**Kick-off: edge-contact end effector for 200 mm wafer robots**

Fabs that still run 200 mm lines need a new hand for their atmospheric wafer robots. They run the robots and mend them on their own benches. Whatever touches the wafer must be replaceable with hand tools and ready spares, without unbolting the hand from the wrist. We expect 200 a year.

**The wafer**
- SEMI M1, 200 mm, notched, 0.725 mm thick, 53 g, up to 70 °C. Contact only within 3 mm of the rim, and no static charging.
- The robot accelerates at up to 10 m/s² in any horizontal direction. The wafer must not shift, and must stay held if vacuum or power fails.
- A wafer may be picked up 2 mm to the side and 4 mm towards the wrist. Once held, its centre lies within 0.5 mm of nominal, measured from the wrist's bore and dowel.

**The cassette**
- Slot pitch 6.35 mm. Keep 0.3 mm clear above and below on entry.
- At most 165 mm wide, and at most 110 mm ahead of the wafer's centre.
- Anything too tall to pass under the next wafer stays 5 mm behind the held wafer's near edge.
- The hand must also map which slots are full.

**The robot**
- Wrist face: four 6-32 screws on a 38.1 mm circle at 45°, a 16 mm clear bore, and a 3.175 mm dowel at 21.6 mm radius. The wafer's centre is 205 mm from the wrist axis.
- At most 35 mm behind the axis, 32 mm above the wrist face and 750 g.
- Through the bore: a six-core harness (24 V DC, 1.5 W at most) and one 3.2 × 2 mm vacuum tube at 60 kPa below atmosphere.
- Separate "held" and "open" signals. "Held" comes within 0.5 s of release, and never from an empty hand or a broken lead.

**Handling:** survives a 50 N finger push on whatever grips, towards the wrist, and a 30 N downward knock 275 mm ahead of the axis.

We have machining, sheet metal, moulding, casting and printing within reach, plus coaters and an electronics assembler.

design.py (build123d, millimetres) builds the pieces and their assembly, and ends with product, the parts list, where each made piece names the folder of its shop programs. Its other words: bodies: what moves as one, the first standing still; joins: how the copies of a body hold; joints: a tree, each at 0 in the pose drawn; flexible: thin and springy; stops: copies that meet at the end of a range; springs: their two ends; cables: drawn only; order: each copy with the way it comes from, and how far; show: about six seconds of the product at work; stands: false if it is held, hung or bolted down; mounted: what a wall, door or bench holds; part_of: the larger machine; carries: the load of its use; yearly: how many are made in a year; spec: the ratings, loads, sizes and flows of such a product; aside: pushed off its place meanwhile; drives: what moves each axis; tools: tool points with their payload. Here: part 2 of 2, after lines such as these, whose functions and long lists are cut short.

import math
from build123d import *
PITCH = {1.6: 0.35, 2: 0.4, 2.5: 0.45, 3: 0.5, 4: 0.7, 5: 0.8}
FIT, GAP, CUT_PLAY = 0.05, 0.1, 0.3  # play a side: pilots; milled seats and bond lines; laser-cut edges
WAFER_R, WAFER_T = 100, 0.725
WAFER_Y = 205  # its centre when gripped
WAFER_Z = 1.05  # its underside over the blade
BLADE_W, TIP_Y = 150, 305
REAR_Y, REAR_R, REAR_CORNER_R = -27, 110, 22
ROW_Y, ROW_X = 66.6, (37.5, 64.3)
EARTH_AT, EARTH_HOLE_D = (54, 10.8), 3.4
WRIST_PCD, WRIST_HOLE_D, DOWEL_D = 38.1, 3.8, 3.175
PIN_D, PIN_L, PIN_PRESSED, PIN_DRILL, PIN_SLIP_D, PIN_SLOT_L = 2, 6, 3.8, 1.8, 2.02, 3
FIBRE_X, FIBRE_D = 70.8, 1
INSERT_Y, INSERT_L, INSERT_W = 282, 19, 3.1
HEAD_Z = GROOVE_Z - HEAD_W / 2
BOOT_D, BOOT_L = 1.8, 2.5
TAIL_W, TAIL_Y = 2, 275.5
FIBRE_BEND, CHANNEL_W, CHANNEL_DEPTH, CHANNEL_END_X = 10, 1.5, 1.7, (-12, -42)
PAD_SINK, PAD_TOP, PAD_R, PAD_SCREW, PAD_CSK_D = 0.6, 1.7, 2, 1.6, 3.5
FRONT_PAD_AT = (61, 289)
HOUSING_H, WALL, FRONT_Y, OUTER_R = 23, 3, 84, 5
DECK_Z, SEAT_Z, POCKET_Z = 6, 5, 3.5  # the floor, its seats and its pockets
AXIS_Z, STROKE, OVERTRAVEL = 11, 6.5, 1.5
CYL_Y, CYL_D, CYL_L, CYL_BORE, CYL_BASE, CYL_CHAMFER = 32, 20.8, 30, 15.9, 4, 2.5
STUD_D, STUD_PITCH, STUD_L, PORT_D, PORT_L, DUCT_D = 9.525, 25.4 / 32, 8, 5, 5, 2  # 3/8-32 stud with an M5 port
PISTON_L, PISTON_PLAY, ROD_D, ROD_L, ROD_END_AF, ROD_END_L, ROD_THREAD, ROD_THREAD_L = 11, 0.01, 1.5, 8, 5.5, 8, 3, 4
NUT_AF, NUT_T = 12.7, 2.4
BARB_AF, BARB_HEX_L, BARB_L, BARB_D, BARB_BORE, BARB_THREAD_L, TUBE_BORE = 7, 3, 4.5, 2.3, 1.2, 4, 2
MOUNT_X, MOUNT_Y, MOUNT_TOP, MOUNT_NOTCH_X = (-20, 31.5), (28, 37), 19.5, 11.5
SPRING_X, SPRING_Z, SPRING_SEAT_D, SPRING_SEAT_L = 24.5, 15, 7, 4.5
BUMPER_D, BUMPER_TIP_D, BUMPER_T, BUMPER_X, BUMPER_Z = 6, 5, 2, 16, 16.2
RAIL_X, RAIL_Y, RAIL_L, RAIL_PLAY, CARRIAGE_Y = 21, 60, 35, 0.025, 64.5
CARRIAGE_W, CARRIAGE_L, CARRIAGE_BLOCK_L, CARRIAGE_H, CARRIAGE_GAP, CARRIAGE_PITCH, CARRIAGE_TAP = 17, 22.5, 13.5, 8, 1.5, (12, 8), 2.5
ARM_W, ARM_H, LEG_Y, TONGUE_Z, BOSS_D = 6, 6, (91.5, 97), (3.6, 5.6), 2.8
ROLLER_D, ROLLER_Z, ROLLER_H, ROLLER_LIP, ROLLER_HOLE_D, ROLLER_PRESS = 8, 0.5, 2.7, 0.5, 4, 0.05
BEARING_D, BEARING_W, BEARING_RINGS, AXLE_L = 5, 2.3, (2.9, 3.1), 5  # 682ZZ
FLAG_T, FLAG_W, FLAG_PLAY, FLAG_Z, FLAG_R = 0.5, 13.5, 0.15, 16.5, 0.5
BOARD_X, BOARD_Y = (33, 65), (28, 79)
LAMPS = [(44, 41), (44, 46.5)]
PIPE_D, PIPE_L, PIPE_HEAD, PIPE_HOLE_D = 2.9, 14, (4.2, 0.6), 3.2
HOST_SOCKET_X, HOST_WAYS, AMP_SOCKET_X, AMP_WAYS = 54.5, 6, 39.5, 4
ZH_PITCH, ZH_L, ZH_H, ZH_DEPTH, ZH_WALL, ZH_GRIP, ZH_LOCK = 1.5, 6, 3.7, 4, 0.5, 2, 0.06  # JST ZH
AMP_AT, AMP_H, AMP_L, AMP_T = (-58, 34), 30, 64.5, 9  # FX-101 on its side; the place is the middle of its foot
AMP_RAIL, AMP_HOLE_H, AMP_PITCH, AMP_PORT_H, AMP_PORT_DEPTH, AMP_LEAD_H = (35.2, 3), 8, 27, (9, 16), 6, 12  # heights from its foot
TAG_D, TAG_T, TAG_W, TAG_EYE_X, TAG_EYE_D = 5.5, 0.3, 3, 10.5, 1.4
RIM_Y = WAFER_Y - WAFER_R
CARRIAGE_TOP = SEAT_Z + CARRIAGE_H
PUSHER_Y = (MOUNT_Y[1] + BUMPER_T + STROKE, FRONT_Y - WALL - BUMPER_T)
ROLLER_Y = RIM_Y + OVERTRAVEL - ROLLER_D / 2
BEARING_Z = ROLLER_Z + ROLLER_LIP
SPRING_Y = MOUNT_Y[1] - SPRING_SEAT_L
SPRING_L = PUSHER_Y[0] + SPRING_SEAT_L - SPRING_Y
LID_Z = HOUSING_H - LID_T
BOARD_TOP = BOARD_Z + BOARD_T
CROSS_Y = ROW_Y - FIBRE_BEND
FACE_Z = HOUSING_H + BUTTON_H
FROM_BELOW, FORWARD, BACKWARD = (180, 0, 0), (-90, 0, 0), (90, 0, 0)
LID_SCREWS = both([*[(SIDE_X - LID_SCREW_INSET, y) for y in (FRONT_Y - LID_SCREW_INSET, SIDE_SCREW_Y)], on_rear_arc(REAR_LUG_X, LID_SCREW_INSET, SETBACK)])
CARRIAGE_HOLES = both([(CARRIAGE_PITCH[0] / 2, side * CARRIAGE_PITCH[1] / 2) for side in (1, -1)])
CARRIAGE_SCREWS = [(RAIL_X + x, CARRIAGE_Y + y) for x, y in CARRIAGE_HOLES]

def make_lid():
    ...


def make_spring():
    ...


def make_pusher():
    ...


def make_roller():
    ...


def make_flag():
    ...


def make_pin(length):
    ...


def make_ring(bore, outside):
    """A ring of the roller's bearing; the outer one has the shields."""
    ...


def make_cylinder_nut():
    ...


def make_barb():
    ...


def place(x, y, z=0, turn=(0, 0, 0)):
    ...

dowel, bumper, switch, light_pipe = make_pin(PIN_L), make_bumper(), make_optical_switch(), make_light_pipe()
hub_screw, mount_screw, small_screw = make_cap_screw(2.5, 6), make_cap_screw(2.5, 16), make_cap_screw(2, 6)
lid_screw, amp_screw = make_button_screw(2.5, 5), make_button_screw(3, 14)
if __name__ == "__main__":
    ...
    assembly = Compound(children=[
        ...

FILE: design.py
        place(0, MOUNT_Y[0], AXIS_Z, BACKWARD) * make_cylinder_nut(),  # Cylinder nut-1
        place(0, CYL_Y - STUD_L, AXIS_Z, BACKWARD) * make_barb(),  # Barb-1
        place(SPRING_X, SPRING_Y, SPRING_Z, FORWARD) * make_spring(),  # Spring-1
        place(0, 0) * make_pusher(),  # Pusher-1
        *[place(BUMPER_X, y, BUMPER_Z, turn) * bumper for y, turn in zip(PUSHER_Y, (FORWARD, BACKWARD))],  # Bumper
        place(0, ROLLER_Y, TONGUE_Z[1] - AXLE_L) * make_pin(AXLE_L),  # Roller axle-1
        place(0, ROLLER_Y, BEARING_Z) * make_ring(PIN_D, BEARING_RINGS[0]),  # Inner ring-1
        place(0, ROLLER_Y, BEARING_Z) * make_ring(BEARING_RINGS[1], BEARING_D),  # Outer ring-1
        place(0, ROLLER_Y, ROLLER_Z) * make_roller(),  # Roller-1
        place(RAIL_X, CARRIAGE_Y, FLAG_Z) * make_flag(),  # Flag-1
        *[place(x, y, FLAG_Z + FLAG_T) * small_screw for x, y in CARRIAGE_SCREWS],  # Carriage screw
        place(0, 0, LID_Z) * make_lid(),  # Lid-1
        *[place(x, y, HOUSING_H) * light_pipe for x, y in LAMPS],  # Light pipe
        *[place(x, y, HOUSING_H) * lid_screw for x, y in LID_SCREWS],  # Lid screw
    ])


def point(x, y, z):
    return [-x, y, FACE_Z - z]


def route(*stations):
    """A cable's way: each station is a point and the direction there."""
    return [["hand", point(*at), list(Vector(-way[0], way[1], -way[2]).normalized())] for at, way in stations]


def copies(name, count):
    return [f"{name}-{k + 1}" for k in range(count)]


def made(folder, material, finish):
    return {"folder": folder, "material": material, "finish": finish}


def thread(male, d, start, end, pitch=None):
    return {"male": male, "d": d, "pitch": pitch or PITCH[d], "from": start, "to": end}


def pad_screw_entry(length):
    return {"bought": f"countersunk screw DIN 965 M{PAD_SCREW}x{length}, A2 black", "material": "stainless steel 304", "finish": "blackened steel", "grams": 0.02 * length,
            "threads": [thread(True, PAD_SCREW, [0, 0, (PAD_SCREW - PAD_CSK_D) / 2], [0, 0, -length])]}


def fibre_start(side):
    """From a head's boot along its channel, and round the bend under the housing."""
    x, inward = side * FIBRE_X, (-side, 0, 0)
    return [((x, INSERT_Y - BOOT_L, HEAD_Z), BACK), *[((x, y, FIBRE_Z), BACK) for y in (TAIL_Y, WAFER_Y, RIM_Y, ROW_Y)], ((x - side * FIBRE_BEND, CROSS_Y, FIBRE_Z), inward)]


def fibre_end(port):
    """The last bend, from a run along the front wall into one of the amplifier's ports."""
    x, y = AMP_AT[0] + AMP_PORT_H[port], FIBRE_RUN_Y[port]
    return [((x + FIBRE_BEND, y, AMP_Z), LEFT), ((x, y - FIBRE_BEND, AMP_Z), BACK), ((x, AMP_AT[1] + AMP_L / 2 - AMP_PORT_DEPTH, AMP_Z), BACK)]


ALUMINIUM, STAINLESS = "aluminium 6061-T6", "stainless steel 303"
ACETAL, TAN = "acetal (POM)", "#b9a98b plastic"  # the tan, static-dissipative grade, for wafers up to 80 C; hot wafers need PEEK
FIBRE_HEAD = "side-view through-beam mapping fibre head, 1.5 mm square, with 1 mm fibre"
CYLINDER = "sealless vacuum cylinder, Airpot 2KS160 type, bore 15.9, stroke 12.7, 3/8-32 stud"
GUIDE = f"profile rail and carriage miniature 7, standard, {RAIL_L} long, 0.98 kN"
BEARING = "ball bearing 682ZZ, 2 x 5 x 2.3, stainless, clean-room grease"
FIBRE_RUN_Y, LEAD_D = (79, 77), 2.2
FIBRE_Z, AMP_Z = FIBRE_D / 2 - CHANNEL_DEPTH, DECK_Z + AMP_T / 2
PLUG_Y, PLUG_Z, LEAD_Z = BOARD_Y[0] - ZH_GRIP, BOARD_TOP + ZH_H / 2, DECK_Z + LEAD_D / 2 + GAP
EARTH_PIN_X = AMP_SOCKET_X + (AMP_WAYS - 1) * ZH_PITCH / 2
CARRIAGE_RUN = (RAIL_L - CARRIAGE_L) / 2
AHEAD, BACK, LEFT, RIGHT = (0, 1, 0), (0, -1, 0), (-1, 0, 0), (1, 0, 0)
LID_SIDE, SEAT_SIDE, FRONT, REAR = [0, 0, -1], [0, 0, 1], [0, 1, 0], [0, -1, 0]


def put(names, way, travel):
    return {"put": [names] if isinstance(names, str) else names, "from": way, "travel": travel}


product = {
    "name": "Edge-grip wafer end effector with mapping fork",
    "yearly": 200,
    "pieces": {
        "Blade": made("blade", ALUMINIUM, "#8f8b7e nickel"),
        "Hub": made("hub", ALUMINIUM, "nickel"),
        "Label": made("label", "PET", "white plastic"),
        "Tip insert": made("tip_insert", ALUMINIUM, "black anodised"),
        "Channel cover": made("channel_cover", "stainless steel 304", "stainless steel"),
        "Front pad": made("front_pad", ACETAL, TAN),
        "Rear pad": made("rear_pad", ACETAL, TAN),
        "Housing": made("housing", ALUMINIUM, "nickel"),
        "Lid": made("lid", "aluminium 5052-H32", "nickel"),
        "Cylinder mount": made("cylinder_mount", ALUMINIUM, "aluminium"),
        "Spring": made("spring", "stainless steel 304", "stainless steel"),
        "Pusher": made("pusher", ALUMINIUM, "nickel"),
        "Roller": made("roller", ACETAL, TAN),
        "Flag": made("flag", "stainless steel 304", "stainless steel"),
        "Board": made("board", "FR4", "green plastic"),
        "Insulator": made("insulator", "PET", "white plastic"),
        "Cylinder": {"bought": CYLINDER, "material": "glass", "finish": "black rubber", "grams": 15,
                     "threads": [thread(True, STUD_D, [0, 0, 0], [0, 0, -STUD_L], STUD_PITCH), thread(False, PORT_D, [0, 0, -STUD_L], [0, 0, PORT_L - STUD_L])]},
        "Piston": {"bought": CYLINDER, "material": "graphite and stainless steel", "finish": "stainless steel", "grams": 5, "threads": [thread(True, ROD_THREAD, [0, 0, 0], [0, 0, ROD_THREAD_L])]},
        "Cylinder nut": {"bought": "thin panel nut 3/8-32, hexagon 12.7, 2.4 thick, brass", "material": "brass", "finish": "nickel", "grams": 1.5,
                         "threads": [thread(False, STUD_D, [0, 0, 0], [0, 0, NUT_T], STUD_PITCH)]},
        "Barb": {"bought": "miniature restrictor barb M5 with gasket, screen and 0.23 mm orifice, for tube 3.2 x 2", "material": STAINLESS, "finish": "stainless steel", "grams": 1.6,
                 "threads": [thread(True, PORT_D, [0, 0, 0], [0, 0, -BARB_THREAD_L])]},
        "Rail": {"bought": GUIDE, "material": "bearing steel", "finish": "ground steel", "grams": 7.7},
        "Carriage": {"bought": GUIDE, "material": "bearing steel", "finish": "ground steel", "grams": 10,
                     "threads": [thread(False, 2, [x, y, CARRIAGE_H], [x, y, CARRIAGE_H - CARRIAGE_TAP]) for x, y in CARRIAGE_HOLES]},
        "Inner ring": {"bought": BEARING, "material": "stainless steel 440C", "finish": "ground steel", "grams": 0.06},
        "Outer ring": {"bought": BEARING, "material": "stainless steel 440C", "finish": "ground steel", "grams": 0.14},
        "Roller axle": {"bought": f"ISO2338 {PIN_D}x{AXLE_L}", "finish": "stainless steel"},
        "Dowel": {"bought": f"hardened dowel pin {PIN_D} m6 x {PIN_L}, steel, ISO 8734", "material": "hardened steel, 60 HRC", "finish": "ground steel", "grams": 0.15},
        "Bumper": {"bought": f"FOOT {BUMPER_D}x{BUMPER_T}"},
        "Fibre sleeve": {"bought": FIBRE_HEAD, "material": "stainless steel 304", "finish": "stainless steel", "grams": 0.2},
        "Fibre prism": {"bought": FIBRE_HEAD, "material": "PC", "finish": "black plastic", "grams": 0.02},
        "Fibre boot": {"bought": FIBRE_HEAD, "material": "PVC", "finish": "black plastic", "grams": 0.02},
        "Amplifier": {"bought": "fibre-optic sensor amplifier FX-101, 9 x 30 x 64.5, 24 V 0.7 W, NPN, with lead", "material": "PC", "finish": "dark grey plastic", "grams": 15},
        "Optical switch": {"bought": "slotted photointerrupter EE-SX1109, 3 mm slot, 5 mA", "material": "PC", "finish": "black plastic", "grams": 0.15},
        "Light pipe": {"bought": f"headed light pipe {PIPE_D} x {PIPE_L}", "material": "PC", "finish": "clear", "grams": 0.1},
        "Harness socket": {"bought": "JST ZH socket S6B-ZR-SM4A, 6 ways, 50 V 1 A", "material": "PA6", "finish": "ivory plastic", "grams": 0.3},
        "Amplifier socket": {"bought": "JST ZH socket S4B-ZR-SM4A, 4 ways, 50 V 1 A", "material": "PA6", "finish": "ivory plastic", "grams": 0.2},
        "Amplifier plug": {"bought": "JST ZH plug ZHR-4, 4 ways, 50 V 1 A", "material": "PA6", "finish": "white plastic", "grams": 0.1},
        "Cable clip": {"bought": "nylon P-clip 3 mm, 10 wide, M4, black", "material": "PA6", "finish": "black plastic", "grams": 0.5, "flexible": True},
        "Earth tag": {"bought": "solder tag M3, straight", "material": "brass, tinned", "finish": "tinned", "grams": 0.1},
        "Blade screw": {"bought": "ISO10642 M2.5x8", "finish": "stainless steel"},
        "Amplifier screw": {"bought": "ISO7380 M3x14", "finish": "stainless steel"},
        "Hub screw": {"bought": "ISO4762 M2.5x6", "finish": "stainless steel"},
        "Mount screw": {"bought": "ISO4762 M2.5x16", "finish": "stainless steel"},
        "Rail screw": {"bought": "ISO4762 M2x6", "finish": "stainless steel"},
        "Carriage screw": {"bought": "ISO4762 M2x6", "finish": "stainless steel"},
        "Board screw": {"bought": "ISO4762 M2x6", "finish": "stainless steel"},
        "Clip screw": {"bought": "ISO7380 M4x8", "finish": "stainless steel"},
        "Lid screw": {"bought": "ISO7380 M2.5x5", "finish": "stainless steel"},
        "Earth screw": {"bought": "ISO7380 M3x6", "finish": "stainless steel"},
        "Pad screw": pad_screw_entry(4),
        "Short pad screw": pad_screw_entry(3),
    },
    "bodies": {
        "hand": ["Blade-1"],
        "plunger": ["Pusher-1", "Carriage-1", "Piston-1", "Flag-1", *copies("Carriage screw", 4), *copies("Bumper", 2), "Roller axle-1", "Inner ring-1"],
        "roller": ["Roller-1", "Outer ring-1"],
    },
    # The rod end and the screws that go into metal are set with a light thread locker, which isn't listed as a join
    "joins": [
        ["Label-1", "Blade-1", "glue"],
        *[[name, "Blade-1", "glue"] for name in copies("Tip insert", 2) + copies("Channel cover", 2)],
        *[[head, insert, "glue"] for head, insert in zip(copies("Fibre sleeve", 2), copies("Tip insert", 2))],
        *[[name, "Housing-1", "press"] for name in copies("Dowel", 4)],
        *[[name, "Board-1", "solder"] for name in (*copies("Optical switch", 2), "Harness socket-1", "Amplifier socket-1")],
        ["Amplifier plug-1", "Amplifier socket-1", "press"],  # held by the contacts and a detent
        *[[name, "Pusher-1", "glue"] for name in copies("Bumper", 2)],
        ["Roller axle-1", "Pusher-1", "press"],
        ["Inner ring-1", "Roller axle-1", "press"],
        ["Outer ring-1", "Roller-1", "press"],
        *[[name, "Lid-1", "glue"] for name in copies("Light pipe", 2)],
    ],
    "joints": [
        # 0: empty, -OVERTRAVEL: gripping, -STROKE: open
        {"name": "grip", "type": "slide", "on": "hand", "moves": "plunger", "at": point(RAIL_X, CARRIAGE_Y, CARRIAGE_TOP), "axis": FRONT, "range": [-STROKE, 0]},
        # The roller lets a wafer that was picked off centre run along one backstop to the other
        {"name": "roller", "type": "hinge", "on": "plunger", "moves": "roller", "at": point(0, ROLLER_Y, BEARING_Z + BEARING_W / 2), "axis": LID_SIDE},
    ],
    "stops": [
        {"joint": "grip", "at": 0, "between": ["Bumper-2", "Housing-1"]},
        {"joint": "grip", "at": -STROKE, "between": ["Bumper-1", "Cylinder mount-1"]},
    ],
    "springs": [{"copy": "Spring-1", "from": ["hand", point(SPRING_X, SPRING_Y, SPRING_Z)], "to": ["plunger", point(SPRING_X, SPRING_Y + SPRING_L, SPRING_Z)]}],
    # 60 kPa of vacuum opens with 11.9 N, against 4.4 N of spring and at most 0.6 N of drag in the ball guide: 25 kPa is enough.
    # Rated and peak are the spring's, less that drag. The barb's orifice holds the speed to about 30 mm/s each way.
    "drives": [{"joint": "grip", "by": ["Cylinder-1", "Piston-1"], "rated": 2.6, "peak": 3.6, "speed": 30, "brake": False}],
    "tools": [{"on": "Blade-1", "at": point(0, WAFER_Y, WAFER_Z), "payload_kg": 0.053}],
    # The wrist's harness and vacuum tube belong to the host. With the lid off they are drawn up through the clear bore;
    # the harness goes through the clip into J1, the hand's connector, and the tube goes on the barb.
    # 24 V, 0.06 A: host, J1, 0.1 A resettable fuse; feeds the amplifier through J2 and its lead.
    # 5 V, 0.01 A: regulator U1 on the board; feeds both optical switches and the Schmitt buffers.
    # Grip and open switch: soldered to the board; open-collector outputs Q1 and Q2 reach the host through J1, and conduct only while their switch is lit.
    # Gripped: the slit lights its switch from 0.8 to 2.2 mm back, for longer than 0.17 s. Open: from 5.5 mm back.
    # Anywhere else (an empty hand, a wafer out of place) there is no signal, nor with a dead emitter, a dirty slot or a broken lead.
    # But an empty hand that closes below 8 mm/s signals "held" as the slit passes; the sensor that sees the wafer itself is still missing.
    # Mapping beam: amplifier, two fibres, tip heads; its output passes J2 and J1.
    # Cylinder: vacuum from the host's valve. The host's stop circuit cuts that valve, and the spring keeps the wafer clamped.
    # Earth: J1, J2, green wire, tag, earth screw, housing, and through its ten screws the blade.
    "cables": [
        {"d": FIBRE_D, "finish": "black plastic", "through": route(
            *fibre_start(1),
            ((-2, CROSS_Y, FIBRE_Z), LEFT),
            ((-9, CROSS_Y, 0.6), (-1, 0, 0.45)),
            ((-19.5, 68, 6.5), (0, 1, 0.3)),
            ((-30.5, FIBRE_RUN_Y[0], AMP_Z), LEFT),
            *fibre_end(0))},
        {"d": FIBRE_D, "finish": "black plastic", "through": route(
            *fibre_start(-1),
            ((-52, CROSS_Y, FIBRE_Z), RIGHT),
            ((CHANNEL_END_X[1], CROSS_Y, 0.7), (1, 0, 0.25)),
            ((-32, CROSS_Y, 3), (1, 0, 0.2)),
            ((-21.7, ROW_Y, 7), (0, 1, 0.3)),
            *fibre_end(1))},
        {"d": LEAD_D, "finish": "grey plastic", "through": route(
            ((AMP_AT[0] + AMP_LEAD_H, AMP_AT[1] - AMP_L / 2, AMP_Z), BACK),
            ((-38.5, -5.5, 9.5), (1, 0, -0.15)),
            ((-18, -5.5, LEAD_Z), RIGHT),
            ((0, -12, LEAD_Z), RIGHT),
            ((12, -6, LEAD_Z), (1, 1, 0)),
            ((33, 15, 8.5), (1, 1, 0.1)),
            ((AMP_SOCKET_X - ZH_PITCH / 2, PLUG_Y, PLUG_Z), AHEAD))},
        {"d": 1, "finish": "green plastic", "through": route(
            ((EARTH_AT[0], EARTH_AT[1] + TAG_EYE_X, POCKET_Z + TAG_T + 0.5), (-1, 0, 0.6)),
            ((46, 21.3, 8.8), (-1, 0, 0.3)),
            ((EARTH_PIN_X, PLUG_Y, PLUG_Z), AHEAD))},
    ],
    "order": [
        {"put": ["Blade-1"]},
        put(copies("Tip insert", 2), SEAT_SIDE, 10),
        *[put([f"Fibre sleeve-{k}", f"Fibre prism-{k}", f"Fibre boot-{k}"], SEAT_SIDE, 10) for k in (1, 2)],
        put(copies("Channel cover", 2), LID_SIDE, 10),
        put(copies("Front pad", 2) + copies("Rear pad", 2), LID_SIDE, 10),
        put(copies("Pad screw", 4) + copies("Short pad screw", 2), LID_SIDE, 10),
        {"group": "housing", "steps": [{"put": ["Housing-1"]}, put(copies("Dowel", 4), SEAT_SIDE, 10)]},
        put("@housing", LID_SIDE, 20),
        put(copies("Blade screw", 10), SEAT_SIDE, 15),
        put("Hub-1", SEAT_SIDE, 15),
        put(copies("Hub screw", 5), SEAT_SIDE, 15),
        put("Amplifier-1", LID_SIDE, 25),
        put(copies("Amplifier screw", 2), LID_SIDE, 25),
        put("Insulator-1", LID_SIDE, 25),
        {"group": "board", "steps": [{"put": ["Board-1"]}, put([*copies("Optical switch", 2), "Harness socket-1", "Amplifier socket-1"], LID_SIDE, 10)]},
        put("@board", LID_SIDE, 25),
        put(copies("Board screw", 4), LID_SIDE, 25),
        put("Earth tag-1", LID_SIDE, 25),
        put("Earth screw-1", LID_SIDE, 25),
        put(["Rail-1", "Carriage-1"], LID_SIDE, 25),
        # The carriage is run to the far end of the rail for each screw
        *[{**put(screw, LID_SIDE, 25), "aside": {"Carriage-1": [0, RAIL_Y + side * CARRIAGE_RUN - CARRIAGE_Y, 0]}} for screw, side in zip(copies("Rail screw", 2), (1, -1))],
        {"group": "wheel", "steps": [{"put": ["Roller-1"]}, put(["Inner ring-1", "Outer ring-1"], LID_SIDE, 10)]},
        {"group": "drive", "steps": [{"put": ["Cylinder mount-1"]}, put(["Cylinder-1", "Piston-1"], FRONT, 15), put("Cylinder nut-1", REAR, 10), put("Barb-1", REAR, 10), put("Spring-1", FRONT, 15)]},
        {"group": "gripper", "steps": [
            {"put": ["Pusher-1"]},
            put("Roller axle-1", SEAT_SIDE, 10),
            put("@wheel", SEAT_SIDE, 10),
            put("Bumper-1", REAR, 10),
            put("Bumper-2", FRONT, 10),
            put("@drive", REAR, 40)]},
        put("@gripper", LID_SIDE, 30),
        put(copies("Mount screw", 2), LID_SIDE, 25),
        put("Flag-1", LID_SIDE, 20),
        put(copies("Carriage screw", 4), LID_SIDE, 15),
        {"put": ["Amplifier plug-1"], "path": [[0, -5, 0], [0, 0, -20]]},
        put("Cable clip-1", LID_SIDE, 20),
        put("Clip screw-1", LID_SIDE, 20),
        {"group": "lid", "steps": [{"put": ["Lid-1"]}, put(copies("Light pipe", 2), LID_SIDE, 20)]},
        put("@lid", LID_SIDE, 20),
        put(copies("Lid screw", 6), LID_SIDE, 10),
        put("Label-1", SEAT_SIDE, 10),
    ],
    "show": [
        {"move": {"grip": -STROKE}, "seconds": 1.2},
        {"move": {"grip": -OVERTRAVEL, "roller": 30}, "seconds": 1.2},
        {"light": True, "seconds": 1},
        {"move": {"grip": -STROKE}, "seconds": 1.2},
        {"move": {"grip": 0}, "seconds": 1.4},
    ],
    "carries": [{"on": copies("Front pad", 2) + copies("Rear pad", 2), "newtons": 0.52, "way": SEAT_SIDE}],
    "stands": False,
    "mounted": ["Hub-1"],
    "part_of": "wafer handling robot",
    "spec": {
        "size": [BLADE_W, TIP_Y - REAR_Y, None],
        "grams": 600,
        "volts": 24,
        "watts": 1.5,
        "loads": [  # a finger on the roller, and a knock on the fork
            {"on": "Roller-1", "newtons": 50, "way": REAR, "at": point(0, RIM_Y + OVERTRAVEL, WAFER_Z + WAFER_T / 2)},
            {"on": "Blade-1", "newtons": 30, "way": SEAT_SIDE, "at": point(FRONT_PAD_AT[0], TAIL_Y, 0)},
        ],
        "mates": [["Hub-1", f"PCD {WRIST_PCD}"]],
    },
}
